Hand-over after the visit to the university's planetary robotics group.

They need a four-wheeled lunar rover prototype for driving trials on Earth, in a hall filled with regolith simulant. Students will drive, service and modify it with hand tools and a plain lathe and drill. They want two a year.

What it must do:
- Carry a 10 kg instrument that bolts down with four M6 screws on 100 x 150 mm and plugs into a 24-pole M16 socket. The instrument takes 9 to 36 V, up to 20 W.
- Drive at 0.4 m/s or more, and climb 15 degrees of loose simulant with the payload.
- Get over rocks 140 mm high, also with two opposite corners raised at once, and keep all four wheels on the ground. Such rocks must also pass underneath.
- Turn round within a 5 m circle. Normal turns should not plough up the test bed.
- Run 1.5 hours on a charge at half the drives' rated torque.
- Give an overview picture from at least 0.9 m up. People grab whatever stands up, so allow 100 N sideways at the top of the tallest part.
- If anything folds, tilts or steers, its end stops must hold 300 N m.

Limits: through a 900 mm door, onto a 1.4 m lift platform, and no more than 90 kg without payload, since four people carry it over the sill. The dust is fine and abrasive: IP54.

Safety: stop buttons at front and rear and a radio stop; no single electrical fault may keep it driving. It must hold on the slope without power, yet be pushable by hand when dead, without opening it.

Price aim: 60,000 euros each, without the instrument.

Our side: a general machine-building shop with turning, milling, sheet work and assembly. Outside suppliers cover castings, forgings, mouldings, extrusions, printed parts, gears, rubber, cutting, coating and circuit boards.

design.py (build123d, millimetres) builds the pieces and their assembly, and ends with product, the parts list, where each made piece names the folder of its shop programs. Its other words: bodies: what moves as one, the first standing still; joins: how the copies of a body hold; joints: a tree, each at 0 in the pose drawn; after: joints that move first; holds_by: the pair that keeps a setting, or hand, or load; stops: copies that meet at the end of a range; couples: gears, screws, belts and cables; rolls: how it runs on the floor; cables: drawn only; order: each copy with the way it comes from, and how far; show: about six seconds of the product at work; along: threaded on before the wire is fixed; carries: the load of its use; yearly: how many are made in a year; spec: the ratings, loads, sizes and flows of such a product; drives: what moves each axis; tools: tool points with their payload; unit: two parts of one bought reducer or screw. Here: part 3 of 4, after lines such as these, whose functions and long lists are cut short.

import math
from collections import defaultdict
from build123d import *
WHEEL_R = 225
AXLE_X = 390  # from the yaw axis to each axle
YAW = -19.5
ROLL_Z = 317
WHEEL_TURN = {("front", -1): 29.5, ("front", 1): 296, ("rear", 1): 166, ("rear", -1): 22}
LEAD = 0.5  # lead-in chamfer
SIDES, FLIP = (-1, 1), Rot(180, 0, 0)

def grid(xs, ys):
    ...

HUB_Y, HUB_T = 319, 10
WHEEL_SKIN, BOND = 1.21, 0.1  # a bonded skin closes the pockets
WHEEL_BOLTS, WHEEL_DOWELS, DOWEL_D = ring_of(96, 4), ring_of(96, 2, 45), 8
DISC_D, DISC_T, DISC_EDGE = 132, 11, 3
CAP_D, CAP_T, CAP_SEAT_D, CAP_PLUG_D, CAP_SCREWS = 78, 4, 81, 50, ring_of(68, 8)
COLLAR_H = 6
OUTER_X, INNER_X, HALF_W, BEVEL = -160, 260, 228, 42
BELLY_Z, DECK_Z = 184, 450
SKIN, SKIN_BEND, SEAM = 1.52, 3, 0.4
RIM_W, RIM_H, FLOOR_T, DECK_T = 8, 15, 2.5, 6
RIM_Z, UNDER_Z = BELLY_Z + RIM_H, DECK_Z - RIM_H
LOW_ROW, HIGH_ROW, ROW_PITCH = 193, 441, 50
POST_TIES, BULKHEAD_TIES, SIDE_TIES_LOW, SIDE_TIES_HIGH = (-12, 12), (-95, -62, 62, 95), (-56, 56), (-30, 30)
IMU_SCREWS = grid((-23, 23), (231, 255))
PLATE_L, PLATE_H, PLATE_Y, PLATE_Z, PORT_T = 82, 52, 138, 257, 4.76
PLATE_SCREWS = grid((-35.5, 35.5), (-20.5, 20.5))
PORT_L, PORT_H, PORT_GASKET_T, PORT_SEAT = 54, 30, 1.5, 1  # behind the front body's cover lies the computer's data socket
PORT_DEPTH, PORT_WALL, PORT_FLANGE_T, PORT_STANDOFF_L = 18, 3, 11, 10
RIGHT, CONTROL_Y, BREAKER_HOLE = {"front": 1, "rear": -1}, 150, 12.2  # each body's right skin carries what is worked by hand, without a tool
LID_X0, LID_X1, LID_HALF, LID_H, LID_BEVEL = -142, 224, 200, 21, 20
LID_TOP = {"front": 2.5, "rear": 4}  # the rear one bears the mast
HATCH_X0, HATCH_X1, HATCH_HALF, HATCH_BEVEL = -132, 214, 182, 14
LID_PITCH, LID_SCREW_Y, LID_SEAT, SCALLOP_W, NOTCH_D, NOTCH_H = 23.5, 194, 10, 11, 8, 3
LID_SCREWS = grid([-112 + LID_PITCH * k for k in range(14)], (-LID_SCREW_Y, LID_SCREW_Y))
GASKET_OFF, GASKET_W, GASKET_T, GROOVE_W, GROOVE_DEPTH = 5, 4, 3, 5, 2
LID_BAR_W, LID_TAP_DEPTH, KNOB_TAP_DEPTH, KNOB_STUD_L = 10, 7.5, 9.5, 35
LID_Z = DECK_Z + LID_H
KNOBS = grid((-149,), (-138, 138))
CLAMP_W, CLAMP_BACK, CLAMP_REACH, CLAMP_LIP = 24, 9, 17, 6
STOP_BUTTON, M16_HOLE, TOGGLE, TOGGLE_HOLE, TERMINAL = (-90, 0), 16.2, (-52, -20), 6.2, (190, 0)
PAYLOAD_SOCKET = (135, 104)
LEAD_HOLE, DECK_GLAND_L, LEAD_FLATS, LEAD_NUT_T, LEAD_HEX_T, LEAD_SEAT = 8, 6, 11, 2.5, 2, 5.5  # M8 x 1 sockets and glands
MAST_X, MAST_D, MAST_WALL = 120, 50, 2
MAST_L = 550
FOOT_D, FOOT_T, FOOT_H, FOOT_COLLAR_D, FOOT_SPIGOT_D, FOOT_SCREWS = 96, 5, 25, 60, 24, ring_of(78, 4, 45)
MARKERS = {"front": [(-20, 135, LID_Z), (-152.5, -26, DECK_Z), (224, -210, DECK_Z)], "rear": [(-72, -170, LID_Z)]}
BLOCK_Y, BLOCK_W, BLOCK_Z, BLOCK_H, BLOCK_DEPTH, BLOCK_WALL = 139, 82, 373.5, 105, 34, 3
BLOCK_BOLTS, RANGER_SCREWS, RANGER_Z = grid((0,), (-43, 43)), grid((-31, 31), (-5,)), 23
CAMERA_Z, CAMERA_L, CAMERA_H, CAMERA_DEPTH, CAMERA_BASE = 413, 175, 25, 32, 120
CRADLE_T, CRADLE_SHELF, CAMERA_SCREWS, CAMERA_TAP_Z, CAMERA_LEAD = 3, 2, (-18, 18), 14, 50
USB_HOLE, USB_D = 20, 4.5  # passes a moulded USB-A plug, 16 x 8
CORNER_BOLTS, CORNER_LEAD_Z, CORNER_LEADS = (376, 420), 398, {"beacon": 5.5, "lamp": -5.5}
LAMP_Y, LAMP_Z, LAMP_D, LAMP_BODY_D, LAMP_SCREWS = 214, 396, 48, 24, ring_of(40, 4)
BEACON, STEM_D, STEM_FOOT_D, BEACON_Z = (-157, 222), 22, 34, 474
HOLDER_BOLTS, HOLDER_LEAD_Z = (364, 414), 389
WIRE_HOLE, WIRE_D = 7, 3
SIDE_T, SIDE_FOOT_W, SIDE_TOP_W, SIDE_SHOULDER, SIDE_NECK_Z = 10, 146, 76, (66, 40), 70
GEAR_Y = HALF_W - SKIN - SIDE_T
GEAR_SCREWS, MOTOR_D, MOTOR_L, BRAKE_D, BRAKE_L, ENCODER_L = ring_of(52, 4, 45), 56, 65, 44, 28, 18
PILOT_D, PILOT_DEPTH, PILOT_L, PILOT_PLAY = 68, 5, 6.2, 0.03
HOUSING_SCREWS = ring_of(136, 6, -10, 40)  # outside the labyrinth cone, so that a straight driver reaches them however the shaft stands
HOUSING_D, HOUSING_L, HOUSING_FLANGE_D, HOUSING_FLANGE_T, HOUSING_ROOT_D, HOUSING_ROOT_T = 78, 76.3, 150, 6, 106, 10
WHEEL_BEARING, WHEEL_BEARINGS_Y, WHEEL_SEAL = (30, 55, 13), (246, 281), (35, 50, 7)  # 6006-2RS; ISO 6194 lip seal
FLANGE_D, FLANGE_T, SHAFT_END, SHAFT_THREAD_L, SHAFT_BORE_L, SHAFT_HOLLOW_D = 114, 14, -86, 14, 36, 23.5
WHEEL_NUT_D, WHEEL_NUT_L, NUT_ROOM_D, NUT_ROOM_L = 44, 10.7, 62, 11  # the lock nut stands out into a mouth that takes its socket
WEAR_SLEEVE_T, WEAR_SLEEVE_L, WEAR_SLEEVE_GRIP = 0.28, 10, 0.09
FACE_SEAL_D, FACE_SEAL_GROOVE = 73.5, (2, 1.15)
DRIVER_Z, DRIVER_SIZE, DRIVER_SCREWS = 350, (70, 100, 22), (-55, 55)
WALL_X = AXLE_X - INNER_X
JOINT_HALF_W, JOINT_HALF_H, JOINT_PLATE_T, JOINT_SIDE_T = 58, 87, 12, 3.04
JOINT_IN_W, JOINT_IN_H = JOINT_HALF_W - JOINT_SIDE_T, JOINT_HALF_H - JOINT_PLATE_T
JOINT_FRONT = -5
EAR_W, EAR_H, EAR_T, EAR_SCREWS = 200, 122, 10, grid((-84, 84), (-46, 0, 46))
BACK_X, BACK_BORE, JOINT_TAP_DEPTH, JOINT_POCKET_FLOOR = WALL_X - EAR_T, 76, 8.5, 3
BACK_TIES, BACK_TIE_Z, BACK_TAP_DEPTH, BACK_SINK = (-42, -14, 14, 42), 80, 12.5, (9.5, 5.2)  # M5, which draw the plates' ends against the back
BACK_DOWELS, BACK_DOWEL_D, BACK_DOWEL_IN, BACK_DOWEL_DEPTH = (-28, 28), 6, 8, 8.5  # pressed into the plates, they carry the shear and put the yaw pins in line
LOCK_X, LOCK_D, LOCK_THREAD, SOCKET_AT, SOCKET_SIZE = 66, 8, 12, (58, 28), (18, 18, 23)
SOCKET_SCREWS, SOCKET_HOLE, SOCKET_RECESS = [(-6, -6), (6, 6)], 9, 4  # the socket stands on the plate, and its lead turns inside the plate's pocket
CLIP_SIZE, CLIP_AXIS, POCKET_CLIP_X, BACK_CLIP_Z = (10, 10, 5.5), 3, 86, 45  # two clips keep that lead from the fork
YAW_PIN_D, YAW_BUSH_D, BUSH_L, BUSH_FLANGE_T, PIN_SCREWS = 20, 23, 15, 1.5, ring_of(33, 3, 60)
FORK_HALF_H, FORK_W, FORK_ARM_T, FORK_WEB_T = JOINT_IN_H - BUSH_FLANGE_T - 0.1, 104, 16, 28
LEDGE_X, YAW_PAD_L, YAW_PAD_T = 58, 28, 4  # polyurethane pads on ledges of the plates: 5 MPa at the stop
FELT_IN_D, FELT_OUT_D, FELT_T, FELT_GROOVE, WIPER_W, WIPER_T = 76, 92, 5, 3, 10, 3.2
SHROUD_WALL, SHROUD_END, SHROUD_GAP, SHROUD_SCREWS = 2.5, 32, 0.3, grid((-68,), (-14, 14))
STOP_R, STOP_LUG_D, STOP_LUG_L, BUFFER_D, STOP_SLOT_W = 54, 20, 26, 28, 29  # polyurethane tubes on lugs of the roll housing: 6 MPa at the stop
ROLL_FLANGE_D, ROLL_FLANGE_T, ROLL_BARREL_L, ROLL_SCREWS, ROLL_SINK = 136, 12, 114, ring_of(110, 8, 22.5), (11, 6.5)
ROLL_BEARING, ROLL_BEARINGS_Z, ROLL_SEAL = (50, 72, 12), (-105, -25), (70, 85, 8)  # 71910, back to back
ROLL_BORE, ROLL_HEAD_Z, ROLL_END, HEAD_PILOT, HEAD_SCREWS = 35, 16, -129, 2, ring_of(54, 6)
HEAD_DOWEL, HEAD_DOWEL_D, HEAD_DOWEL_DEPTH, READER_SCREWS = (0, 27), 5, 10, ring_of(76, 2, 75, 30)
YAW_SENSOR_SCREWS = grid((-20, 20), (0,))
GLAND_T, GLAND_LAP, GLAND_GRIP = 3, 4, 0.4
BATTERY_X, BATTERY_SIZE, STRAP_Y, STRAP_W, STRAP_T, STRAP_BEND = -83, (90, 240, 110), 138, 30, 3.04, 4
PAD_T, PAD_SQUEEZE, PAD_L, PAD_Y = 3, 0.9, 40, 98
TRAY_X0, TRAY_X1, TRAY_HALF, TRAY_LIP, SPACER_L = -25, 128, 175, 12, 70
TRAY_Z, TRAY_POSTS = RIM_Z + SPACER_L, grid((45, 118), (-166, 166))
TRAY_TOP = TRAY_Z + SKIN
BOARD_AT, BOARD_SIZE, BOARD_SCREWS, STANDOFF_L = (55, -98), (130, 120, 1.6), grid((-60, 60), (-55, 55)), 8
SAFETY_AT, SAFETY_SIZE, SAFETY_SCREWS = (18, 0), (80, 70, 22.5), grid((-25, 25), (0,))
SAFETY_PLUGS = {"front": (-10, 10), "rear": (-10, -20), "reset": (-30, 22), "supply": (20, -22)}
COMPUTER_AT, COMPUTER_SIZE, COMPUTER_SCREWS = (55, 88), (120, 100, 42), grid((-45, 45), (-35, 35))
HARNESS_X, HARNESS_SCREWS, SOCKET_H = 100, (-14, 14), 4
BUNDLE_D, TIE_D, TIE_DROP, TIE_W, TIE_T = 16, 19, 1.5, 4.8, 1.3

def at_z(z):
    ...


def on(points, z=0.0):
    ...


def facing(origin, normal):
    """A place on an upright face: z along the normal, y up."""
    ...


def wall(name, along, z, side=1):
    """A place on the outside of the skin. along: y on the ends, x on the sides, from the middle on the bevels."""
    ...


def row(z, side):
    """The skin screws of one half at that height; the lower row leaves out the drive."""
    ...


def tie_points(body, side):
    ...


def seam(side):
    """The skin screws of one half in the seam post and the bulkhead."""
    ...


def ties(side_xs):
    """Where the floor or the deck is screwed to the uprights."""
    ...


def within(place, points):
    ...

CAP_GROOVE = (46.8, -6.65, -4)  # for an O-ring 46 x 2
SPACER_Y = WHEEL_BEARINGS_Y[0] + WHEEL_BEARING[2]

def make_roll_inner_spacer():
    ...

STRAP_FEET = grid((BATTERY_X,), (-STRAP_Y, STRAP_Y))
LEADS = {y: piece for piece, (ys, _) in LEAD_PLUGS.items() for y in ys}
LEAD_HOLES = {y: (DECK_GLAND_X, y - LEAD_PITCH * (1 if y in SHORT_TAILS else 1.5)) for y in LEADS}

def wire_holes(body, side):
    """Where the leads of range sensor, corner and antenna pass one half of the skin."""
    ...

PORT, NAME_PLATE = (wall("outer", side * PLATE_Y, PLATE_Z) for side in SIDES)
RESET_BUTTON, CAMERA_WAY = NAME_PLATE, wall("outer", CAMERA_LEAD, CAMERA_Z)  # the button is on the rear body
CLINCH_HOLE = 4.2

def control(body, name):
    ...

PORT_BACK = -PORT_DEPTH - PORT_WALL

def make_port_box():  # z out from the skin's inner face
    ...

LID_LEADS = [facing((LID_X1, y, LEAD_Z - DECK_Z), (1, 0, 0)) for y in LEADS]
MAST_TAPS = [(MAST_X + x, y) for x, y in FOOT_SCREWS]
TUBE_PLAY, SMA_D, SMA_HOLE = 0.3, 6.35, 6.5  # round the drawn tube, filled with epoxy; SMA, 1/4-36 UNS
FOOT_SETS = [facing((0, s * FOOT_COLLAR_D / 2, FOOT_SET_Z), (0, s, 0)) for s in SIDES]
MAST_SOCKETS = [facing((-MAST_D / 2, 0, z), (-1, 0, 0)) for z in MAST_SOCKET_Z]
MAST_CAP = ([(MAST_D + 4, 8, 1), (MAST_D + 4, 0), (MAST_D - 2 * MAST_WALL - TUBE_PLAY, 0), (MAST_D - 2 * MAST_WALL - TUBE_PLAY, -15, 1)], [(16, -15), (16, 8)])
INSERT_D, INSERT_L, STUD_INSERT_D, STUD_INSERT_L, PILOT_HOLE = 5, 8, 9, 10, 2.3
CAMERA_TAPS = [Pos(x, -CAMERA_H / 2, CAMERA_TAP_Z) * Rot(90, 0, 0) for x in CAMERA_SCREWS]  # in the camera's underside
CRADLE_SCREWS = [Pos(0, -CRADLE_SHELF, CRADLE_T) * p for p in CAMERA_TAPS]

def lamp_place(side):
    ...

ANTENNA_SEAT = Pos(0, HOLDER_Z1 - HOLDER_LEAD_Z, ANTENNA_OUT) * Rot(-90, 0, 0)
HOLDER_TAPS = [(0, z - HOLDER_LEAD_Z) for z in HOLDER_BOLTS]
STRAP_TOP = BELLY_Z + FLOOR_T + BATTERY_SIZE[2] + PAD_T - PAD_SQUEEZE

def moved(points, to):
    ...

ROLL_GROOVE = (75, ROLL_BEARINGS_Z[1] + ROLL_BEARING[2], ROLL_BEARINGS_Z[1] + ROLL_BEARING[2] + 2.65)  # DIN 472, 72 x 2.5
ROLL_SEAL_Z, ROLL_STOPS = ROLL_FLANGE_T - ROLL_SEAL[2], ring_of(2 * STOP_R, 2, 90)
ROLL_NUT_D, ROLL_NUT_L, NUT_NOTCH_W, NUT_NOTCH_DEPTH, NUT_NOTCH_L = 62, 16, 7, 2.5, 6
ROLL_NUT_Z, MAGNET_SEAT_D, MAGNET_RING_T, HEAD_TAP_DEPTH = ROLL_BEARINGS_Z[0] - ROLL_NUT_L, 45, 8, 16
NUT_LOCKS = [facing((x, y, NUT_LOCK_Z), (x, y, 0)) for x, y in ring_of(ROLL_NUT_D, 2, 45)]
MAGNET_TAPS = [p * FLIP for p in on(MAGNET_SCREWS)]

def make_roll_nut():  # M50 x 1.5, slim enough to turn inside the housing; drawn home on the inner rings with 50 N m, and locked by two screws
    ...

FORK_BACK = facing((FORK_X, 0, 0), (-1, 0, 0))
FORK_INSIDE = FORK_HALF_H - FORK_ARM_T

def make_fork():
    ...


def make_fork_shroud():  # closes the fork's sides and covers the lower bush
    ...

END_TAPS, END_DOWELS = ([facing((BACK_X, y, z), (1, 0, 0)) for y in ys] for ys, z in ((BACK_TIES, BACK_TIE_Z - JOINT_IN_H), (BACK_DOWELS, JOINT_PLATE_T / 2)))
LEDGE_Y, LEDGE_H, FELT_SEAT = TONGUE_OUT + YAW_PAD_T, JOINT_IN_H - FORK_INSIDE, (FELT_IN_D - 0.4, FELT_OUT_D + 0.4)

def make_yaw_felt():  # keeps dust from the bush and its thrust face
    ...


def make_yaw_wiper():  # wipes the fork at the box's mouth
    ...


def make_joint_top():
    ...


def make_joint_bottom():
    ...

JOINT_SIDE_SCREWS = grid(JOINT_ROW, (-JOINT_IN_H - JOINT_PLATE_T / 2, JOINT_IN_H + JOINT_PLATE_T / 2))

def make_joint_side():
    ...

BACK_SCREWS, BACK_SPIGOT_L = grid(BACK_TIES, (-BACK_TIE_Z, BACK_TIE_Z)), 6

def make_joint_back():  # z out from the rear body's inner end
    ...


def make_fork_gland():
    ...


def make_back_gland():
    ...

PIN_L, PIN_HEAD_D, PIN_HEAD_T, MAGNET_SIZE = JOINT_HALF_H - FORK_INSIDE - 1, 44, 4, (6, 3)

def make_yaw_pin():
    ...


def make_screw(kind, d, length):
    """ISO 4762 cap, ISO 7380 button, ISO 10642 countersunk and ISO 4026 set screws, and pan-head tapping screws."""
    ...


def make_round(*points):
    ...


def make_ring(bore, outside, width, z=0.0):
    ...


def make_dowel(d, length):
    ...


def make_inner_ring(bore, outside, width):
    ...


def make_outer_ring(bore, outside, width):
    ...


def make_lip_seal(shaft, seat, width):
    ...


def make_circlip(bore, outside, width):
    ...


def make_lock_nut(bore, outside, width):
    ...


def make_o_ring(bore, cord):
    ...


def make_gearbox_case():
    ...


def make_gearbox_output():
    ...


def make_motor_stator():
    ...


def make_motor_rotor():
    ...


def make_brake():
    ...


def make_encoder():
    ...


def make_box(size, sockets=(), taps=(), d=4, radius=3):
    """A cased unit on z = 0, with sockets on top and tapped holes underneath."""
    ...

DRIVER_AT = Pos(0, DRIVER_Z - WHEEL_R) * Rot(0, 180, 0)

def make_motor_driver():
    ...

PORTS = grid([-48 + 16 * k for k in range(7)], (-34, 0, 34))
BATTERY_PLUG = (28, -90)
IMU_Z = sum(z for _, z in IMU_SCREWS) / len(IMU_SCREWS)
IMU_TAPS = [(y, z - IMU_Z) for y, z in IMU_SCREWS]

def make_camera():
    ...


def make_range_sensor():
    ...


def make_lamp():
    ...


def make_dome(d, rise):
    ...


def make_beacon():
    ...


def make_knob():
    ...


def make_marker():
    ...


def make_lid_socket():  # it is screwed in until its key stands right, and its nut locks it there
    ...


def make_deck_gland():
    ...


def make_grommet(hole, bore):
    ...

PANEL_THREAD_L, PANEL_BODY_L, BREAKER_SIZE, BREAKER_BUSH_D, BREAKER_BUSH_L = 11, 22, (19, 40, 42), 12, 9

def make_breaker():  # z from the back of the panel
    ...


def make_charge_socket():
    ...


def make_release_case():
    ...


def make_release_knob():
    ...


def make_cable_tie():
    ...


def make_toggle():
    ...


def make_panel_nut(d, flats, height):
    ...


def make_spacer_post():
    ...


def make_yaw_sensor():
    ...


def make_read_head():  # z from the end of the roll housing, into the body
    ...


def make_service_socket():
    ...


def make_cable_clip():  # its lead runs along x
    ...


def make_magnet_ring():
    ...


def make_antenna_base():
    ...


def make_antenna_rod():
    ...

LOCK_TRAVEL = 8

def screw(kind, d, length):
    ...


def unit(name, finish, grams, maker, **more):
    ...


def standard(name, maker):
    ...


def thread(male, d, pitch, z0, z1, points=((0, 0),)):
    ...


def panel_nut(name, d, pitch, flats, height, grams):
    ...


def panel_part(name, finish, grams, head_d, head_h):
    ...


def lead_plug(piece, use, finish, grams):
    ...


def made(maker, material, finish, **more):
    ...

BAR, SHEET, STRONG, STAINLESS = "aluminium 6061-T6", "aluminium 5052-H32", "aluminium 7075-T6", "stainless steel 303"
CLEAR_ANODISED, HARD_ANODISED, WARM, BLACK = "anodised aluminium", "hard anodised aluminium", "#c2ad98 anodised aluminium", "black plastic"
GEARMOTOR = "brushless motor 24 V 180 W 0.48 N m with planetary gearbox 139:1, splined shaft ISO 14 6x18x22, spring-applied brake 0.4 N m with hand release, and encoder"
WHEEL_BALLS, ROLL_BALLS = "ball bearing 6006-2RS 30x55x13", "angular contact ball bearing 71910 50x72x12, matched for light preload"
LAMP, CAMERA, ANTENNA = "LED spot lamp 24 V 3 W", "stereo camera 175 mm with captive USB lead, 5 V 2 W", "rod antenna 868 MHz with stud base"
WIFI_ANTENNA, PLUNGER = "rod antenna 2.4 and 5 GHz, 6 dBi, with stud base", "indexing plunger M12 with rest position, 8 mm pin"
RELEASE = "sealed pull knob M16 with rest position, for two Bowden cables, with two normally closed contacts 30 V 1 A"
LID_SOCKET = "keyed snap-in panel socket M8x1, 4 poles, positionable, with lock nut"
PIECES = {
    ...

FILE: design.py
    "Fork": made(make_fork, BAR, CLEAR_ANODISED),
    "Joint top": made(make_joint_top, BAR, CLEAR_ANODISED),
    "Joint bottom": made(make_joint_bottom, BAR, CLEAR_ANODISED),
    "Joint side": made(make_joint_side, SHEET, WARM),
    "Joint back": made(make_joint_back, BAR, CLEAR_ANODISED),
    "Yaw pin": made(make_yaw_pin, STAINLESS, "stainless steel"),
    "Fork gland": made(make_fork_gland, "silicone", "black rubber"),
    "Back gland": made(make_back_gland, "silicone", "black rubber"),
    "Roll nut": made(make_roll_nut, STAINLESS, "stainless steel", threads=thread(False, 50, 1.5, 0, ROLL_NUT_L)),
    "Port box": made(make_port_box, "PA12", BLACK),
    "Fork shroud": made(make_fork_shroud, "PA12", BLACK),
    "Yaw felt": made(make_yaw_felt, "felt", "grey felt"),
    "Yaw wiper": made(make_yaw_wiper, "felt", "grey felt"),
    "Roll inner spacer": made(make_roll_inner_spacer, BAR, "aluminium"),
    "Gearbox case": unit(GEARMOTOR, "steel", 850, make_gearbox_case, threads=thread(False, 5, 0.8, 0, -11, GEAR_SCREWS)),
    "Gearbox output": unit(GEARMOTOR, "steel", 450, make_gearbox_output),
    "Motor stator": unit(GEARMOTOR, "black paint", 420, make_motor_stator),
    "Motor rotor": unit(GEARMOTOR, "steel", 160, make_motor_rotor),
    "Motor brake": unit(GEARMOTOR, "zinc steel", 150, make_brake),
    "Motor encoder": unit(GEARMOTOR, BLACK, 30, make_encoder),
    "Wear sleeve": unit("stainless shaft wear sleeve 35x0.28x10, plunge-ground", "stainless steel", 3, lambda: make_ring(WHEEL_SEAL[0] - WEAR_SLEEVE_GRIP, WHEEL_SEAL[0] + 2 * WEAR_SLEEVE_T, WEAR_SLEEVE_L), material="stainless steel 304"),
    "Wheel bearing inner": unit(WHEEL_BALLS, "steel", 40, lambda: make_inner_ring(*WHEEL_BEARING)),
    "Wheel bearing outer": unit(WHEEL_BALLS, "steel", 76, lambda: make_outer_ring(*WHEEL_BEARING)),
    "Wheel circlip": unit("internal circlip without lugs, 4 mm section, for a groove to DIN 472 55x2", "blackened steel", 8, lambda: make_circlip(50, 58, 2), material="spring steel", flexible=True),
    "Wheel lock nut": unit("self-locking slotted nut GUK 6, M30x1.5 with nylon ring", "zinc steel", 55, lambda: make_lock_nut(30, WHEEL_NUT_D, WHEEL_NUT_L), threads=thread(False, 30, 1.5, 0, WHEEL_NUT_L)),
    "Wheel seal": unit("radial shaft seal 35x50x7", "black rubber", 10, lambda: make_lip_seal(*WHEEL_SEAL), material="rubber NBR"),
    "Cap O-ring": standard("ORING 46x2", lambda: make_o_ring(46, 2)),
    "Housing O-ring": standard("ORING 72x1.5", lambda: make_o_ring(72, 1.5)),
    "Wheel dowel": standard("ISO2338 8x16", lambda: make_dowel(DOWEL_D, 16)),
    "Roll bearing inner": unit(ROLL_BALLS, "steel", 50, lambda: make_inner_ring(*ROLL_BEARING)),
    "Roll bearing outer": unit(ROLL_BALLS, "steel", 80, lambda: make_outer_ring(*ROLL_BEARING)),
    "Roll circlip": unit("internal circlip DIN 472 72x2.5", "blackened steel", 17, lambda: make_circlip(65, 75, 2.5), material="spring steel", flexible=True),
    "Roll seal": unit("radial shaft seal 70x85x8", "black rubber", 22, lambda: make_lip_seal(*ROLL_SEAL), material="rubber NBR"),
    "Roll magnet ring": unit("magnetic encoder ring 45x62x8 with two fixing holes", "blackened steel", 45, make_magnet_ring),
    "Roll read head": unit("absolute magnetic angle sensor, read head, 5 V", BLACK, 10, make_read_head),
    "Head dowel": standard("ISO2338 5x16", lambda: make_dowel(HEAD_DOWEL_D, 16)),
    "Back dowel": standard("ISO2338 6x16", lambda: make_dowel(BACK_DOWEL_D, 16)),
    "Stop buffer": unit("polyurethane tube buffer 28x20x26, 90 Shore A", "#b5452a rubber", 9, lambda: make_ring(STOP_LUG_D + BOND, BUFFER_D, STOP_LUG_L), material="TPU"),
    "Yaw pad": unit("polyurethane buffer pad 28x16x4, 90 Shore A", "#b5452a rubber", 2, lambda: make_box((YAW_PAD_L, FORK_ARM_T, YAW_PAD_T), radius=1), material="TPU"),
    "Yaw bush": unit("flanged polymer plain bearing 20x23x16.5", "#d8cf9f plastic", 4, lambda: make_round((YAW_PIN_D, BUSH_FLANGE_T), (30, BUSH_FLANGE_T), (30, 0), (YAW_BUSH_D + 0.04, 0), (YAW_BUSH_D + 0.04, -BUSH_L, LEAD), (YAW_PIN_D, -BUSH_L)), material="acetal (POM)"),
    "Yaw magnet": standard("MAGNET 6x3", lambda: make_dowel(*MAGNET_SIZE)),
    "Yaw sensor": unit("absolute magnetic angle sensor, on axis, 5 V, potted", BLACK, 15, make_yaw_sensor),

    "Lock plunger case": unit(PLUNGER, "stainless steel", 25, lambda: make_round((LOCK_D + 0.1, 10), (17, 10), (17, 0), (LOCK_THREAD, 0), (LOCK_THREAD, -JOINT_PLATE_T), (LOCK_D + 0.1, -JOINT_PLATE_T)), threads=thread(True, LOCK_THREAD, 1.5, 0, -JOINT_PLATE_T)),
    "Lock plunger pin": unit(PLUNGER, "dark grey plastic", 25, lambda: make_round((0, 30), (24, 30, 3), (24, 10 + LOCK_TRAVEL), (LOCK_D, 10 + LOCK_TRAVEL), (LOCK_D, -JOINT_PLATE_T, 1), (0, -JOINT_PLATE_T))),
    "Service socket": unit("surface-mounting socket with pluggable terminal, 4 poles, and potted 3 mm lead", "#2f7a4a plastic", 15, make_service_socket, threads=thread(False, 3, 0.5, 0, 10, SOCKET_SCREWS)),
    "Cable clip": unit("self-adhesive cable clip for a 3 mm lead", BLACK, 0.3, make_cable_clip, material="PA6"),
    "Release case": unit(RELEASE, "stainless steel", 25, make_release_case, threads=thread(True, 16, 1, 0, -PANEL_THREAD_L)),
    "Release knob": unit(RELEASE, BLACK, 20, make_release_knob),
    "Motor driver": unit("brushless servo driver 24 V, 10 A rated, 30 A peak, CAN, with two-channel safe torque off and a separately fed brake output", "dark grey paint", 190, make_motor_driver),
    "Battery": unit("LiFePO4 battery 25.6 V 15 Ah 50 A with protection, thermistor and XT60 socket", "#27466e plastic", 3100, lambda: make_box(BATTERY_SIZE, [BATTERY_PLUG], radius=5)),
    "Computer": unit("embedded computer 9-36 V 25 W with USB, CAN, Ethernet and I/O", "black paint", 550, lambda: make_box(COMPUTER_SIZE, PORTS, COMPUTER_SCREWS), threads=thread(False, 4, 0.7, 0, 10, COMPUTER_SCREWS)),
    "Radio": unit("radio computer with Wi-Fi 2.4 and 5 GHz, H.264 video encoder, network switch, USB, CAN and 868 MHz radio stop relay, 9-36 V 20 W", "grey paint", 450, lambda: make_box(COMPUTER_SIZE, PORTS, COMPUTER_SCREWS), threads=thread(False, 4, 0.7, 0, 10, COMPUTER_SCREWS)),
    "Safety relay": unit("two-channel safety relay module 24 V 2 W with monitored reset and two pulse-tested outputs 2 A, which detect a cross short", "yellow plastic", 150, lambda: make_box(SAFETY_SIZE, SAFETY_PLUGS.values(), SAFETY_SCREWS), threads=thread(False, 4, 0.7, 0, 10, SAFETY_SCREWS)),
    "Reset button": panel_part("sealed push button M16, 30 V 1 A", "#2a6bc0 plastic", 10, 20, 4),
    "Battery breaker": unit("sealed toggle circuit breaker and isolator 30 V DC 35 A, bush M12", BLACK, 60, make_breaker, threads=thread(True, BREAKER_BUSH_D, 1, 0, BREAKER_BUSH_L)),
    "Breaker nut": panel_nut("M12x1", BREAKER_BUSH_D, 1, 14, 2.5, 1),
    "Charge socket": unit("keyed panel socket M16, 2 poles, 10 A, with sprung sealing lid", BLACK, 18, make_charge_socket, threads=thread(True, 16, 1, 0, -PANEL_THREAD_L)),
    "Data socket": panel_part("keyed panel socket M16, 8 poles, Ethernet", "stainless steel", 15, 19, 6),
    "Payload socket": panel_part("keyed panel socket M16, 24 poles, with dust cap", "stainless steel", 22, 20, 7),
    "Panel nut": panel_nut("M16x1", 16, 1, 19, 3, 3),
    "Inertial unit": unit("inertial measurement unit 5 V", "orange paint", 60, lambda: make_box((60, 40, 16), taps=IMU_TAPS, d=5), threads=thread(False, 5, 0.8, 0, 10, IMU_TAPS)),
    "Stereo camera": unit(CAMERA, "#2b2d2c plastic", 160, make_camera, threads=[{"male": False, "d": 3, "pitch": 0.5, "from": list(p.position), "to": list((p * Pos(0, 0, -8)).position)} for p in CAMERA_TAPS]),
    "Camera lens": unit(CAMERA, "#4b4f55 plastic", 3, lambda: make_dome(19, 2)),
    "Range sensor": unit("ultrasonic and infrared range sensor 5 V, potted", BLACK, 25, make_range_sensor),
    "Lamp": unit(LAMP, "black paint", 25, make_lamp),
    "Lamp lens": unit(LAMP, "chrome", 4, lambda: make_dome(28, 6)),
    "Beacon antenna": unit("UWB ranging beacon 5 V with M8 stud", BLACK, 40, make_beacon, threads=thread(True, 8, 1.25, 0, -9)),
    "Antenna base": unit(ANTENNA, "stainless steel", 60, make_antenna_base, threads=thread(True, 8, 1.25, 0, -9)),
    "Antenna rod": unit(ANTENNA, BLACK, 60, make_antenna_rod),
    "Wi-Fi antenna base": unit(WIFI_ANTENNA, "stainless steel", 60, make_antenna_base, threads=thread(True, 8, 1.25, 0, -9)),
    "Wi-Fi antenna rod": unit(WIFI_ANTENNA, BLACK, 60, make_antenna_rod),
    "Mast camera": unit("panoramic camera 9-36 V 3 W, Ethernet, M16 stud", BLACK, 220, lambda: make_round((0, 62), (64, 62, 8), (64, 42), (58, 40), (58, 18), (64, 16), (64, 0), (16, 0), (16, -16), (0, -16)), threads=thread(True, 16, 1.5, 0, -16)),
    "Mast socket": unit("SMA bulkhead socket, long thread", "brass", 4, lambda: make_round((0, 13), (SMA_D, 13), (SMA_D, -2.45), (9, -2.45), (9, -5), (0, -5)), threads=thread(True, SMA_D, 0.706, 13, -2.45)),
    "Socket nut": panel_nut("1/4-36", SMA_D, 0.706, 8, 2, 0.4),
    "Socket cap": unit("silicone dust cap for SMA", "#c8202e plastic", 1, lambda: make_round((0, 15), (8.5, 15, 1), (8.5, 7), (6, 7), (6, 13), (0, 13)), material="silicone"),
    "Star knob": unit("star knob 35 with stud M5x35", BLACK, 14, make_knob, threads=thread(True, 5, 0.8, 0, -KNOB_STUD_L)),
    "Stop button": unit("emergency stop switch M16, two normally closed contacts 30 V 1 A", "#c8202e plastic", 20, lambda: make_round((0, 13), (24, 13, 1.5), (24, 8), (19, 6), (19, 0), (16, 0), (16, -11), (14, -11), (14, -32), (0, -32)), threads=thread(True, 16, 1, 0, -11)),
    "Button nut": panel_nut("M16x1", 16, 1, 19, 3, 3),
    "Main switch": unit("sealed toggle switch, two poles, 30 V 5 A, bush M6", "stainless steel", 6, make_toggle, threads=thread(True, 6, 0.75, -LID_TOP["rear"], 5)),
    "Switch nut": panel_nut("M6x0.75", 6, 0.75, 9, 2, 0.6),
    "Marker": unit("reflective marker ball 19, self-adhesive base", "#b9babc plastic", 4, make_marker),
    "Blue lead": lead_plug("Blue lead", "signal", "#2a6bc0 plastic", 5),
    "Yellow lead": lead_plug("Yellow lead", "stop-loop", "#e8c531 plastic", 7),
    "Black lead": lead_plug("Black lead", "supply", BLACK, 4),
    "Lid socket": unit(LID_SOCKET, "stainless steel", 4, make_lid_socket, threads=thread(True, LEAD_HOLE, 1, LEAD_SEAT - LEAD_HEX_T, HATCH_X1 - LID_X1)),
    "Lid socket nut": unit(LID_SOCKET, "stainless steel", 1, lambda: make_panel_nut(LEAD_HOLE, LEAD_FLATS, LEAD_NUT_T), threads=thread(False, LEAD_HOLE, 1, 0, LEAD_NUT_T)),
    "Deck gland": unit("cable gland M8x1 for a 3 mm lead", "stainless steel", 6, make_deck_gland, threads=thread(True, LEAD_HOLE, 1, 0, -DECK_GLAND_L)),
    "Cable tie": unit("cable tie 4.8x100", BLACK, 1, make_cable_tie, material="PA6", flexible=True),
    "Grommet": unit("rubber grommet for a 7 mm hole, bore 3", "black rubber", 0.4, lambda: make_grommet(WIRE_HOLE, WIRE_D), material="rubber EPDM"),
    "Split grommet": unit("split rubber grommet for a 20 mm hole, bore 4.5", "black rubber", 2, lambda: make_grommet(USB_HOLE, USB_D), material="rubber EPDM"),
    "Lid terminal": unit("terminal strip, 24 poles, self-adhesive", "grey plastic", 30, lambda: make_box((16, 160, 10), radius=1)),
    "Tray spacer": unit("hexagon spacer M4x70, male and female", "aluminium", 8, make_spacer_post, threads=thread(True, 4, 0.7, 0, -7) + thread(False, 4, 0.7, SPACER_L, SPACER_L - 10)),
    "Board standoff": standard("STANDOFF M3x8", lambda: make_ring(3, CLINCH_HOLE, STANDOFF_L)),
    "Port standoff": standard("STANDOFF M3x10", lambda: make_ring(3, CLINCH_HOLE, PORT_STANDOFF_L)),
    "Clinch nut": standard("CLINCH M3", lambda: make_round((3, 1.5), (6.3, 1.5), (6.3, 0), (CLINCH_HOLE, 0), (CLINCH_HOLE, -0.9), (3, -0.9))),
    "Insert M4": standard("INSERT M4x8", lambda: make_ring(4, INSERT_D, INSERT_L, -INSERT_L)),
    "Insert M8": standard("INSERT M8x10", lambda: make_ring(8, STUD_INSERT_D, STUD_INSERT_L, -STUD_INSERT_L)),
    "Skin screw": screw("ISO7380", 3, 6),
    "Port screw": screw("ISO7380", 3, 10),
    "Frame screw": screw("ISO7380", 4, 25),
    "Panel screw": screw("ISO7380", 4, 10),
    "Tray screw": screw("ISO7380", 4, 8),
    "Front screw": screw("ISO7380", 5, 16),
    "Lid screw": screw("ISO4762", 4, 16),
    "Pin screw": screw("ISO4762", 4, 12),
    "Camera screw": screw("ISO7380", 3, 8),
    "Socket screw": screw("ISO7380", 3, 8),
    "Sensor screw": screw("ISO4762", 3, 8),
    "Gearbox screw": screw("ISO4762", 5, 12),
    "Back screw": screw("ISO4762", 5, 16),
    "Foot screw": screw("ISO7380", 5, 12),
    "Flange screw": screw("ISO4762", 6, 20),
    "Housing screw": screw("ISO4762", 6, 16),
    "Roll screw": screw("ISO4762", 6, 16),
    "Magnet screw": screw("ISO7380", 3, 12),
    "Nut lock screw": unit("set screw M4x6 with brass pad", "stainless steel", 0.4, lambda: make_screw("ISO4026", 4, 6), threads=thread(True, 4, 0.7, 0, -6)),
    "Fork screw": screw("ISO4762", 6, 40),
    "Wheel screw": screw("ISO4762", 8, 40),
    "Cap screw": screw("ISO10642", 3, 10),
    "Mast set screw": screw("ISO4026", 5, 8),
    "Tapping screw": screw("TAPPING", 2.9, 9.5),
}


# ================================================================ Putting it together
# Every screw and nut in metal goes in with medium thread locker, and every pressed pin with retaining compound.
PLACES, BODIES, JOINS = defaultdict(list), defaultdict(list), []
SEALED = "glue"  # a film of non-hardening sealant, which parts again for service: screws or nuts carry the load
HEAT_SET = "press"  # the knurled inserts are melted into the nylon


def way_of(place, way=(0, 0, 1)):
    return [round(v, 6) + 0.0 for v in (place * Pos(*way)).position - place.position]


def point_of(place):
    return [round(v, 3) for v in place.position]


class Bench:
    """A group that is built aside. Its copies are placed in its frame and, unless told otherwise, move with its body."""

    def __init__(self, name, frame, body):
        self.name, self.frame, self.body, self.steps = name, frame, body, []

    def copy(self, piece, place=Pos(), body=None):
        PLACES[piece].append(self.frame * place)
        BODIES[body or self.body].append(f"{piece}-{len(PLACES[piece])}")
        return BODIES[body or self.body][-1]

    def step(self, names, way, travel, then=()):
        moves = {"path": [[travel * v for v in way], *[way_of(self.frame, m) for m in then]]} if then else {"from": way, "travel": travel}
        self.steps.append({"put": names, **moves} if self.steps else {"put": names})

    def put(self, piece, places=Pos(), travel=40, way=(0, 0, 1), body=None, into=None, how="press", then=()):
        """Copies that come along their own z (or way); those that come the same way share a step. then: further moves outward."""
        names, ways = [], defaultdict(list)
        for place in places if isinstance(places, list) else [places]:
            names.append(self.copy(piece, place, body))
            ways[tuple(way_of(self.frame * place, way))].append(names[-1])
        for direction, together in ways.items():
            self.step(together, list(direction), travel, then)
        JOINS.extend([name, into, how] for name in names if into)
        return names if isinstance(places, list) else names[0]

    def put_unit(self, parts, travel, way):
        """The parts (piece, place, body) of one bought unit."""
        names = [self.copy(*part) for part in parts]
        self.step(names, way_of(self.frame, way), travel)
        return names

    def tie(self, piece, place, to):
        name = self.copy(piece, place)
        self.steps.append({"put": [name], "in_place": "tied"})
        JOINS.append([name, to, "tie"])

    def take(self, group, way, travel, then=()):
        """A group comes along a way of its own frame. then: further moves outward."""
        way = way_of(group.frame, way)
        moves = {"path": [[travel * v for v in way], *[way_of(group.frame, m) for m in then]]} if then else {"from": way, "travel": travel}
        self.steps.append({"group": group.name, "steps": group.steps})
        self.steps.append({"put": ["@" + group.name], **moves} if len(self.steps) > 1 else {"put": ["@" + group.name]})

    def aside(self, name, place=Pos(), body=None):
        return Bench(f"{self.name} {name}", self.frame * place, body or self.body)


IN, OUT, HATCH = (0, 0, -1), (0, 0, 1), [(0, 0, 280)]
FRAMES = {"front": Pos(-AXLE_X, 0, 0), "rear": Rot(0, 0, YAW) * Pos(AXLE_X, 0, 0) * Rot(0, 0, 180)}
AXLES = []


def from_behind(places, depth):
    return [p * at_z(-depth) * FLIP for p in places]


def hand(body, side):
    return "left" if (side < 0) == (body == "front") else "right"


def latest(piece):
    """The copy of a piece that was placed last."""
    return f"{piece}-{len(PLACES[piece])}"


def skin_of(body, side):
    return f"{body.title()} {hand(body, side)} skin-1"


def seal(name, *others):
    JOINS.extend([name, other, SEALED] for other in others)


def axle_of(side):
    return facing((0, 0, WHEEL_R), (0, side, 0))


def drive_plate(box, side):
    """A side plate with its gearmotor and driver."""
    name, turn = f"{box.body} {hand(box.body, side)}", Rot(0, 0, WHEEL_TURN[box.body, side])
    g = box.aside(f"{hand(box.body, side)} drive", axle_of(side) * at_z(GEAR_Y))
    plate = g.put("Side plate")
    parts = g.put_unit([("Gearbox case",), ("Motor stator",), ("Motor brake",), ("Motor encoder",), ("Gearbox output", turn, f"{name} wheel"), ("Motor rotor", Pos(), f"{name} rotor")], 80, IN)
    g.put("Gearbox screw", on(GEAR_SCREWS, SIDE_T - PILOT_DEPTH))
    g.put("Motor driver", DRIVER_AT)
    g.put("Panel screw", within(DRIVER_AT * at_z(3), grid((0,), DRIVER_SCREWS)))
    AXLES.append(dict(name=name, on=box.body, at=point_of(g.frame), axis=way_of(box.frame, (0, -1 if box.body == "front" else 1, 0)), stator=parts[1], output=parts[4], rotor=parts[5]))
    box.take(g, (0, 1, 0), 40)
    return plate


def hub(box, side, plate):
    """The bearing housing with its shaft, which slides over the gearbox's spline; it comes off again from outside."""
    spins, turn = f"{box.body} {hand(box.body, side)} wheel", Rot(0, 0, WHEEL_TURN[box.body, side])
    g = box.aside(f"{hand(box.body, side)} hub", axle_of(side))
    housing = g.put("Drive housing", at_z(HALF_W))
    g.put("Wheel seal", at_z(HALF_W + HOUSING_L - WHEEL_SEAL[2]), into=housing)
    near, far = [[("Wheel bearing outer", at_z(y)), ("Wheel bearing inner", at_z(y), spins)] for y in WHEEL_BEARINGS_Y]
    rings = [g.put_unit(far, 80, IN)]
    s = g.aside("shaft", at_z(HUB_Y) * turn, spins)
    shaft = s.put("Wheel shaft")
    s.put("Wear sleeve", at_z(-FLANGE_T - WEAR_SLEEVE_L), 70, IN, into=shaft)
    s.put("Labyrinth cone", Pos(), 90, IN, into=shaft, how="glue")  # retaining compound; a pin through the drains clocks it
    s.put("Wheel dowel", on(WHEEL_DOWELS, -8), into=shaft)
    g.take(s, OUT, 90)
    g.put("Inner spacer", at_z(SPACER_Y), 70, IN, spins)
    g.put("Outer spacer", at_z(SPACER_Y), 70, IN)
    rings.append(g.put_unit(near, 50, IN))
    JOINS.extend([inner, shaft, "press"] for _, inner in rings)  # the outer rings slide in, between shoulder, spacer and circlip
    g.put("Wheel circlip", at_z(WHEEL_BEARINGS_Y[0] - 2), 30, IN, into=housing, how="snap")
    g.put("Wheel lock nut", at_z(WHEEL_BEARINGS_Y[0] - WHEEL_NUT_L), 30, IN, spins)
    g.put("Housing O-ring", at_z(HALF_W + FACE_SEAL_GROOVE[1] / 2), 10, IN)
    box.take(g, OUT, 60)
    box.put("Housing screw", within(axle_of(side) * at_z(HALF_W + HOUSING_FLANGE_T), HOUSING_SCREWS), 21, into=plate, how=SEALED)


def wheel(box, side):
    name = f"{box.body} {hand(box.body, side)}"
    place = axle_of(side) * at_z(HUB_Y) * Rot(0, 0, WHEEL_TURN[box.body, side])
    g = box.aside(f"{hand(box.body, side)} wheel", place, f"{name} wheel")
    rim = g.put("Wheel")
    g.put("Wheel skin", into=rim, how="glue")  # structural epoxy
    next(a for a in AXLES if a["name"] == name)["rim"] = rim
    box.take(g, OUT, 90)
    top = HUB_T + DISC_T
    box.put("Hub disc", place * at_z(HUB_T), body=g.body)
    box.put("Screw collar", within(place * at_z(top), WHEEL_BOLTS), body=g.body)
    box.put("Wheel screw", within(place * at_z(top + COLLAR_H), WHEEL_BOLTS), 50, body=g.body)
    c = g.aside("cap", at_z(top - CAP_T))
    c.put("Hub cap")
    c.put("Cap O-ring", at_z(sum(CAP_GROOVE[1:]) / 2), 10, IN)
    box.take(c, OUT, 30)
    box.put("Cap screw", within(place * at_z(top), CAP_SCREWS), 20, body=g.body)


def sensor_block(bench, side, skin):
    place = wall("outer", side * BLOCK_Y, BLOCK_Z)
    g = bench.aside("block", place)
    block = g.put("Sensor block")
    g.put("Insert M4", from_behind(on(BLOCK_BOLTS), 0), 15, into=block, how=HEAT_SET)
    g.put("Range sensor", at_z(RANGER_Z), 40, IN)
    g.put("Tapping screw", from_behind(on(RANGER_SCREWS, RANGER_Z), 2))
    bench.take(g, OUT, 20)
    bench.put("Tray screw", from_behind(within(place, BLOCK_BOLTS), SKIN), 15)
    seal(skin, block)


def corner_unit(bench, side, skin):
    g = bench.aside("corner")
    bolts, top = [wall("outer bevel", 0, z, side) for z in CORNER_BOLTS], Pos(BEACON[0], side * BEACON[1], BEACON_Z)
    corner = g.put("Left corner" if side < 0 else "Right corner")
    g.put("Insert M4", from_behind(bolts, 0), 15, into=corner, how=HEAT_SET)
    g.put("Insert M8", top, 15, into=corner, how=HEAT_SET)
    g.put("Beacon antenna", top, 15)
    JOINS.append([*g.put_unit([("Lamp", lamp_place(side)), ("Lamp lens", lamp_place(side) * at_z(3))], 25, (-1, 0, 0)), "glue"])  # bonded as sold
    g.put("Tapping screw", within(lamp_place(side) * at_z(3), LAMP_SCREWS), 15)
    bench.take(g, (0, side, 0), 70)
    bench.put("Tray screw", from_behind(bolts, SKIN), 15)
    seal(skin, corner)


def antenna(bench, side, skin):
    place = wall("inner bevel", 0, HOLDER_LEAD_Z, side)
    g = bench.aside("antenna", place)
    holder = g.put("Antenna holder")
    g.put("Insert M4", from_behind(on(HOLDER_TAPS), 0), 15, into=holder, how=HEAT_SET)
    g.put("Insert M8", ANTENNA_SEAT, 15, into=holder, how=HEAT_SET)
    kind = "Antenna" if side < 0 else "Wi-Fi antenna"  # one for the radio stop, one for commands and video
    JOINS.append([*g.put_unit([(f"{kind} base", ANTENNA_SEAT), (f"{kind} rod", ANTENNA_SEAT)], 15, (0, 1, 0)), "glue"])  # bonded as sold
    bench.take(g, OUT, 20)
    bench.put("Tray screw", from_behind(within(place, HOLDER_TAPS), SKIN), 15)
    seal(skin, holder)


PORT_INSIDE = PORT * at_z(-SKIN)


def data_port(bench, skin):
    """Four screws free the cover; behind it a sealed cup holds the socket through which the computer is set up."""
    bench.put("Port standoff", from_behind(within(PORT, PLATE_SCREWS), 0), 15, IN, into=skin)
    g = bench.aside("port", PORT_INSIDE)
    cup = g.put("Port box")
    g.put("Data socket", at_z(-PORT_DEPTH), 45, into=cup, how=SEALED)
    g.put("Panel nut", at_z(PORT_BACK) * FLIP, 25)
    bench.take(g, IN, 20)
    seal(cup, skin)
    bench.put("Skin screw", from_behind(within(PORT_INSIDE, PLATE_SCREWS), PORT_FLANGE_T), 15, into=cup, how=SEALED)
    bench.put("Port gasket", PORT, into=skin, how="glue")
    bench.put("Port cover", PORT * at_z(PORT_SEAT))
    bench.put("Port screw", within(PORT * at_z(PORT_SEAT + PORT_T), PLATE_SCREWS), 15)


RELEASES = {}


def hand_controls(bench, skin):
    """The battery's isolator, its charge socket and the knob that lifts both brakes."""
    breaker, charge, release = (control(bench.body, name) for name in ("breaker", "charge", "release"))
    bench.put("Battery breaker", breaker * at_z(-SKIN), 35, IN, into=skin, how=SEALED)
    bench.put("Breaker nut", breaker, 30)
    bench.put("Charge socket", charge, 30, into=skin, how=SEALED)
    RELEASES[bench.body] = bench.put_unit([("Release case", release), ("Release knob", release, f"{bench.body} release")], 30, way_of(release))
    seal(RELEASES[bench.body][0], skin)
    bench.put("Panel nut", from_behind([charge, release], SKIN), 25)


def dressed_skin(box, side):
    """Half a skin gets all that is screwed to it from behind while it lies open on the bench."""
    g = box.aside(f"{hand(box.body, side)} skin")
    skin = g.put(f"{box.body.title()} {hand(box.body, side)} skin")
    for place in tie_points(box.body, side):
        nut = g.put("Clinch nut", place * at_z(-SKIN) * FLIP, 10, into=skin)
        g.put("Skin screw", place, 15, into=nut, how=SEALED)
    if side == RIGHT[box.body]:
        hand_controls(g, skin)
    if box.body == "front" and side < 0:
        data_port(g, skin)
    elif box.body == "front":
        g.put("Clinch nut", from_behind(within(NAME_PLATE, PLATE_SCREWS), SKIN), 10, into=skin)
        plate = g.put("Name plate", NAME_PLATE, into=skin, how=SEALED)
        g.put("Skin screw", within(NAME_PLATE * at_z(SKIN), PLATE_SCREWS), 15, into=plate, how=SEALED)
    elif side > 0:
        g.put("Reset button", RESET_BUTTON, into=skin, how=SEALED)
        g.put("Panel nut", from_behind([RESET_BUTTON], SKIN), 25)
    g.put("Grommet", wire_holes(box.body, side), 10, into=skin, how="snap")
    sensor_block(g, side, skin)
    corner_unit(g, side, skin)
    if box.body == "rear":
        antenna(g, side, skin)
    box.take(g, (0, side, 0), 240)
    return skin


def chassis(box):
    """Frame, drives and skins."""
    frame = [box.put("Floor")]
    plates = {side: drive_plate(box, side) for side in SIDES}
    frame += [box.put(piece, wall(end, 0, 0) * at_z(-SKIN - RIM_W), way=(0, 1, 0)) for piece, end in (("Seam post", "outer"), ("Bulkhead", "inner"))]
    box.put("Frame screw", [p * FLIP for p in on(ties(SIDE_TIES_LOW), BELLY_Z)], into=latest("Floor"), how=SEALED)
    frame.append(box.put("Deck"))
    box.put("Frame screw", on(ties(SIDE_TIES_HIGH), DECK_Z), into=latest("Deck"), how=SEALED)
    for side in SIDES:
        seal(dressed_skin(box, side), plates[side], *frame)
    box.put("Skin screw", [p for side in SIDES for p in row(LOW_ROW, side) + row(HIGH_ROW, side) + seam(side)], 15)
    for side in SIDES:
        hub(box, side, plates[side])


def senses(box):
    """Camera and inertial unit on the outer end."""
    camera = wall("outer", 0, CAMERA_Z)
    box.put("Split grommet", CAMERA_WAY, 10, into=skin_of(box.body, 1), how="snap")
    seal(box.put("Camera cradle", camera), *[skin_of(box.body, side) for side in SIDES])
    box.put("Cap screw", within(camera * at_z(CRADLE_T), grid(CAMERA_SCREWS, (0,))), into=latest("Seam post"), how=SEALED)
    box.put_unit([("Stereo camera", camera * at_z(CRADLE_T)), *[("Camera lens", camera * Pos(s * CAMERA_BASE / 2, 0, CRADLE_T + CAMERA_DEPTH - 2)) for s in SIDES]], 40, (-1, 0, 0))
    box.put("Camera screw", [camera * p for p in CRADLE_SCREWS], 15)
    box.put("Inertial unit", from_behind([wall("outer", 0, IMU_Z)], SKIN + RIM_W), 30, then=HATCH)
    for side in SIDES:
        box.put("Front screw", [wall("outer", y, z) for y, z in IMU_SCREWS if y * side > 0], 25, into=skin_of(box.body, side), how=SEALED)


def electrics(box):
    """Tray and battery, through the hatch."""
    box.put("Tray spacer", on(TRAY_POSTS, RIM_Z), 280)
    g = box.aside("tray", at_z(TRAY_Z))
    tray = g.put("Tray")
    g.put("Board standoff", on(moved(BOARD_SCREWS, BOARD_AT)), 15, IN, into=tray)
    g.put("Power board", Pos(*BOARD_AT, STANDOFF_L))
    g.put("Skin screw", on(moved(BOARD_SCREWS, BOARD_AT), STANDOFF_L + BOARD_SIZE[2]), 15)
    g.put("Computer" if box.body == "front" else "Radio", Pos(*COMPUTER_AT, SKIN))
    g.put("Tray screw", from_behind(on(moved(COMPUTER_SCREWS, COMPUTER_AT)), 0), 15)
    if box.body == "rear":
        g.put("Safety relay", Pos(*SAFETY_AT, SKIN))
        g.put("Tray screw", from_behind(on(moved(SAFETY_SCREWS, SAFETY_AT)), 0), 15)
    g.put("Harness post", Pos(HARNESS_X, 0, SKIN))
    g.put("Tapping screw", from_behind(on(grid((HARNESS_X,), HARNESS_SCREWS)), 0), 15)
    box.take(g, OUT, 220)
    box.put("Tray screw", on(TRAY_POSTS, TRAY_TOP), 220)
    box.tie("Cable tie", Pos(HARNESS_X, 0, ROLL_Z - TIE_DROP), latest("Harness post"))
    box.put("Battery", Pos(BATTERY_X, 0, BELLY_Z + FLOOR_T), 280)
    g = box.aside("strap", Pos(BATTERY_X, 0, 0))
    strap = g.put("Battery strap")
    g.put("Battery pad", on(grid((0,), (-PAD_Y, PAD_Y)), STRAP_TOP - PAD_T), 120, IN, into=strap, how="glue")
    box.take(g, OUT, 270)
    box.put("Panel screw", on(STRAP_FEET, RIM_Z + STRAP_T), 280)


def mast(lid_group, cover):
    m, places = lid_group.aside("mast", Pos(MAST_X, 0, LID_H)), [at_z(FOOT_T) * p for p in MAST_SOCKETS]
    tube = m.put("Mast", at_z(FOOT_T))
    sockets = m.put("Mast socket", places, 18, IN, into=tube, how=SEALED, then=[(0, 0, MAST_L)])  # drawn down the tube by their leads
    m.put("Socket nut", places, 15)
    m.put("Socket cap", places[1], 10, into=sockets[1])
    foot = m.put("Mast foot", Pos(), 30, IN, into=tube, how="glue")  # epoxy
    m.put("Mast set screw", FOOT_SETS, 10)
    cap = m.put("Mast cap", at_z(FOOT_T + MAST_L), into=tube, how="glue")  # epoxy
    m.put("Mast camera", at_z(FOOT_T + MAST_L + MAST_CAP[0][0][1]), into=cap, how=SEALED)
    lid_group.take(m, OUT, 20)
    seal(foot, cover)
    lid_group.put("Foot screw", on(MAST_TAPS, LID_H + FOOT_T), 20, into=foot, how=SEALED)


def close(box):
    """The lid with all that it carries, its clamps and its leads."""
    g, deck, under = box.aside("lid", at_z(DECK_Z)), f"Deck-{1 + (box.body == 'rear')}", LID_H - LID_TOP[box.body]
    box.put("Deck gland", on(LEAD_HOLES.values(), DECK_Z), 20, into=deck, how=SEALED)
    cover = g.put(f"{box.body.title()} lid")
    g.put("Lid gasket", at_z(GROOVE_DEPTH - GASKET_T), 10, IN, into=cover, how="glue")
    sockets = [g.put_unit([("Lid socket", place), ("Lid socket nut", place)], 15, (1, 0, 0))[0] for place in LID_LEADS]
    seal(cover, *sockets)
    g.put("Stop button", Pos(*STOP_BUTTON, LID_H), into=cover, how=SEALED)
    g.put("Button nut", Pos(*STOP_BUTTON, under) * FLIP)
    g.put("Lid terminal", Pos(*TERMINAL, under) * FLIP, into=cover, how="glue")
    if box.body == "rear":
        g.put("Main switch", Pos(*TOGGLE, LID_H), 40, IN, into=cover, how=SEALED)
        g.put("Switch nut", Pos(*TOGGLE, LID_H), 20)
        mast(g, cover)
    else:
        g.put("Payload socket", Pos(*PAYLOAD_SOCKET, LID_H), into=cover, how=SEALED)
        g.put("Panel nut", Pos(*PAYLOAD_SOCKET, under) * FLIP)
    box.take(g, OUT, 40)
    box.put("Lid screw", on(LID_SCREWS, DECK_Z + LID_SEAT), 30)
    box.put("Lid clamp", on(KNOBS, DECK_Z))
    box.put("Star knob", on(KNOBS, LID_Z + CLAMP_LIP), 50)
    for piece, place, socket in zip(LEADS.values(), LID_LEADS, sockets):  # each tail lets its plug come straight out, and lie clear of the lid
        box.put(piece, at_z(DECK_Z) * place * at_z(LEAD_SEAT), 8, into=socket, how="snap")
    for x, y, z in MARKERS[box.body]:
        box.put("Marker", Pos(x, y, z), into=cover if z == LID_Z else deck, how="glue")

def roll_unit(box):
    place = wall("inner", 0, ROLL_Z)
    g = box.aside("roll unit", place)
    housing = g.put("Roll housing")
    deep, near = [[("Roll bearing outer", at_z(z)), ("Roll bearing inner", at_z(z), "fork")] for z in ROLL_BEARINGS_Z]
    rings = [g.put_unit(deep, 130, OUT)]
    g.put("Roll spacer", at_z(ROLL_BEARINGS_Z[0] + ROLL_BEARING[2]), 120)
    g.put("Roll inner spacer", at_z(ROLL_BEARINGS_Z[0] + ROLL_BEARING[2]), 120, body="fork")
    rings.append(g.put_unit(near, 50, OUT))
    g.put("Roll circlip", at_z(ROLL_GROOVE[1]), into=housing, how="snap")
    g.put("Roll seal", at_z(ROLL_SEAL_Z), into=housing)
    shaft = g.put("Roll shaft", Pos(), 150, body="fork")
    JOINS.extend([inner, shaft, "press"] for _, inner in rings)  # the outer rings slide in, between lip, spacer and circlip
    g.put("Roll nut", at_z(ROLL_NUT_Z), 30, IN, "fork")
    g.put("Nut lock screw", [at_z(ROLL_NUT_Z) * p for p in NUT_LOCKS], 10, body="fork")
    g.put("Roll magnet ring", at_z(ROLL_NUT_Z - MAGNET_RING_T), 20, IN, "fork")
    g.put("Magnet screw", [at_z(ROLL_NUT_Z - MAGNET_RING_T) * p for p in MAGNET_TAPS], 20, body="fork")
    head = at_z(-ROLL_BARREL_L) * Rot(0, 180, 0)
    g.put("Roll read head", head, 20)
    g.put("Sensor screw", within(head * at_z(3), READER_SCREWS), 20)
    g.put("Head dowel", Pos(*HEAD_DOWEL, ROLL_HEAD_Z - 8), 20, body="fork", into=shaft)
    buffers = g.put("Stop buffer", on(ROLL_STOPS, ROLL_FLANGE_T), into=housing, how="glue")  # urethane adhesive
    box.take(g, OUT, 140)
    seal(housing, *[skin_of(box.body, side) for side in SIDES])
    box.put("Roll screw", within(place * at_z(ROLL_FLANGE_T - ROLL_SINK[1]), ROLL_SCREWS), 30, into=latest("Bulkhead"), how=SEALED)
    g = Bench("fork", at_z(ROLL_Z), "fork")
    fork = g.put("Fork")
    g.put("Yaw bush", [at_z(FORK_HALF_H), FLIP * at_z(FORK_HALF_H)], 25, into=fork)
    g.put("Fork gland", FORK_BACK * at_z(-FORK_WEB_T - GLAND_T), 20, IN, into=fork, how="glue")  # silicone adhesive
    g.put("Yaw sensor", at_z(FORK_INSIDE) * FLIP, 15)
    g.put("Sensor screw", from_behind(on(YAW_SENSOR_SCREWS, FORK_INSIDE), 3), 15)
    box.take(g, (1, 0, 0), 30)
    seal(fork, shaft)
    box.put("Fork screw", within(place * at_z(ROLL_HEAD_Z - HEAD_PILOT + FORK_WEB_T), HEAD_SCREWS), 45, body="fork")
    feet = [p * FLIP for p in on(SHROUD_SCREWS, -FORK_INSIDE)]
    s = g.aside("shroud")
    shroud = s.put("Fork shroud")
    s.put("Insert M4", feet, 15, into=shroud, how=HEAT_SET)
    g.steps = box.steps
    g.take(s, (1, 0, 0), 200)
    seal(shroud, fork)
    g.put("Frame screw", [p * at_z(FORK_ARM_T) for p in feet], 30)
    return buffers


JOINT = Rot(0, 0, YAW) * at_z(ROLL_Z)


def yaw_plate(joint, piece, turn):
    """The top or bottom plate with its dowels, its felt, its stop pads and its pin, which enters the fork's bush."""
    g = joint.aside(piece.split()[1], turn * at_z(JOINT_IN_H))
    plate = g.put(piece)
    g.put("Back dowel", [p * at_z(-BACK_DOWEL_IN) for p in END_DOWELS], 20, into=plate)
    g.put("Yaw felt", at_z(FELT_GROOVE - FELT_T), 10, IN, into=plate, how="glue")
    ledges = [facing((LEDGE_X + YAW_PAD_L / 2, s * LEDGE_Y, FORK_ARM_T / 2 - LEDGE_H), (0, -s, 0)) for s in SIDES]
    pads = g.put("Yaw pad", ledges, 10, into=plate, how="glue")  # urethane adhesive
    p = g.aside("pin", at_z(JOINT_PLATE_T))
    pin = p.put("Yaw pin")
    if piece == "Joint top":
        p.put("Yaw magnet", at_z(-PIN_L), 10, IN, into=pin, how="glue")
        lock = Pos(LOCK_X, 0, JOINT_PLATE_T)
        g.put_unit([("Lock plunger case", lock), ("Lock plunger pin", lock, "lock pin")], 20, OUT)
        g.put("Service socket", Pos(*SOCKET_AT, JOINT_PLATE_T), 20, into=plate, how=SEALED)
        g.put("Socket screw", from_behind(on(moved(SOCKET_SCREWS, SOCKET_AT), JOINT_PLATE_T), JOINT_POCKET_FLOOR), 20)
        g.put("Cable clip", from_behind([Pos(POCKET_CLIP_X, SOCKET_AT[1], JOINT_PLATE_T)], JOINT_POCKET_FLOOR), 20, into=plate, how="glue")
    g.take(p, OUT, 40)
    g.put("Pin screw", on(PIN_SCREWS, JOINT_PLATE_T + PIN_HEAD_T), 20)
    joint.take(g, OUT, 40)
    return pads


def build():
    rover, rear = Bench("front", FRAMES["front"], "front"), Bench("rear", FRAMES["rear"], "rear")
    chassis(rover)
    senses(rover)
    roll_buffers = roll_unit(rover)
    chassis(rear)
    senses(rear)
    joint = Bench("joint", JOINT, "rear")
    joint.steps = rover.steps
    yaw_plate(joint, "Joint bottom", FLIP)
    yaw_pads = yaw_plate(joint, "Joint top", Pos())
    back = wall("inner", 0, ROLL_Z)
    g = rear.aside("back", back)
    plate = g.put("Joint back")
    g.put("Cable clip", Pos(-SOCKET_AT[1], BACK_CLIP_Z, EAR_T) * Rot(0, 0, 90), 20, into=plate, how="glue")
    g.put("Back gland", at_z(EAR_T), 20, into=plate, how="glue")  # silicone adhesive
    joint.take(g, IN, 30)
    joint.put("Back screw", [facing((WALL_X - BACK_SINK[1], y, z), (1, 0, 0)) for y, z in BACK_SCREWS], 30)
    rover.take(rear, (-1, 0, 0), 40)
    rear.steps = rover.steps
    seal(plate, *[skin_of("rear", side) for side in SIDES])
    rear.put("Flange screw", within(back * at_z(EAR_T), EAR_SCREWS), 30, into=plate, how=SEALED)
    for name, turn in (("near side", Rot(90, 0, 0)), ("far side", Rot(-90, 0, 0))):
        g = joint.aside(name, turn * at_z(JOINT_IN_W))
        sheet = g.put("Joint side")
        g.put("Yaw wiper", Pos(JOINT_FRONT + WIPER_W / 2, 0, -WIPER_T), 10, IN, into=sheet, how="glue")
        joint.take(g, OUT, 10, then=[(-10, 0, 0), (0, 0, 60)])
        joint.put("Panel screw", within(turn * at_z(JOINT_HALF_W), JOINT_SIDE_SCREWS), 15)
    for box in (rover, rear):
        electrics(box)
        close(box)
        for side in SIDES:
            wheel(box, side)
    return rover.steps, roll_buffers, yaw_pads


ORDER, ROLL_BUFFERS, YAW_PADS = build()


# ================================================================ Cables
BEND, BOARD_TOP = 4, TRAY_Z + STANDOFF_L + BOARD_SIZE[2]  # the radius of a bend, in diameters
BLACK_CABLE, RED_CABLE, BLUE_CABLE, YELLOW_CABLE, GREY_CABLE = (f"{colour} rubber" for colour in ("black", "#b3261e", "#2a6bc0", "#e8c531", "grey"))
PORT_USES = ["range 1", "camera", "inertial", "link", "beacon 1", "range 2", "joint", "input 1", "beacon 2", "supply", "lid 1",
             "bus 2", "sensor supply", "lid 2", "input 2", "aux 1", "lid 4", "aux 2", "lid 3", "lid 5", "bus 1"]


def run(body, *points, frame=None):
    return [(body, ((frame or FRAMES[body]) * (p if isinstance(p, Location) else Pos(*p))).position) for p in points]


def cable(d, finish, corners, bend=BEND):
    """A cable along its corners (body, point), each of them rounded."""
    def row_of(body, point, way):
        return [body, [round(v, 2) + 0.0 for v in point], [round(v, 4) + 0.0 for v in way]]

    ways = [(b - a).normalized() for (_, a), (_, b) in zip(corners, corners[1:])]
    through = [row_of(*corners[0], ways[0])]
    for (body, corner), u, v in zip(corners[1:], ways, ways[1:]):
        half, radius = math.radians(u.get_angle(v)) / 2, bend * d
        middle = (corner + (v - u).normalized() * radius * (1 / math.cos(half) - 1), (u + v).normalized()) if half > 0.06 else (corner, u)
        arc = [(corner - u * radius * math.tan(half), u), middle, (corner + v * radius * math.tan(half), v)]
        through += [row_of(body, *point) for point in (arc if half > 0.4 else arc[::2] if half > 0.06 else [middle])]
    return {"d": d, "finish": finish, "through": through + [row_of(*corners[-1], ways[-1])]}


def port(name, level):
    """From a socket of the computer or radio up to a level."""
    (x, y), = moved([PORTS[PORT_USES.index(name)]], COMPUTER_AT)
    return [(x, y, TRAY_TOP + COMPUTER_SIZE[2] + SOCKET_H), (x, y, level)]
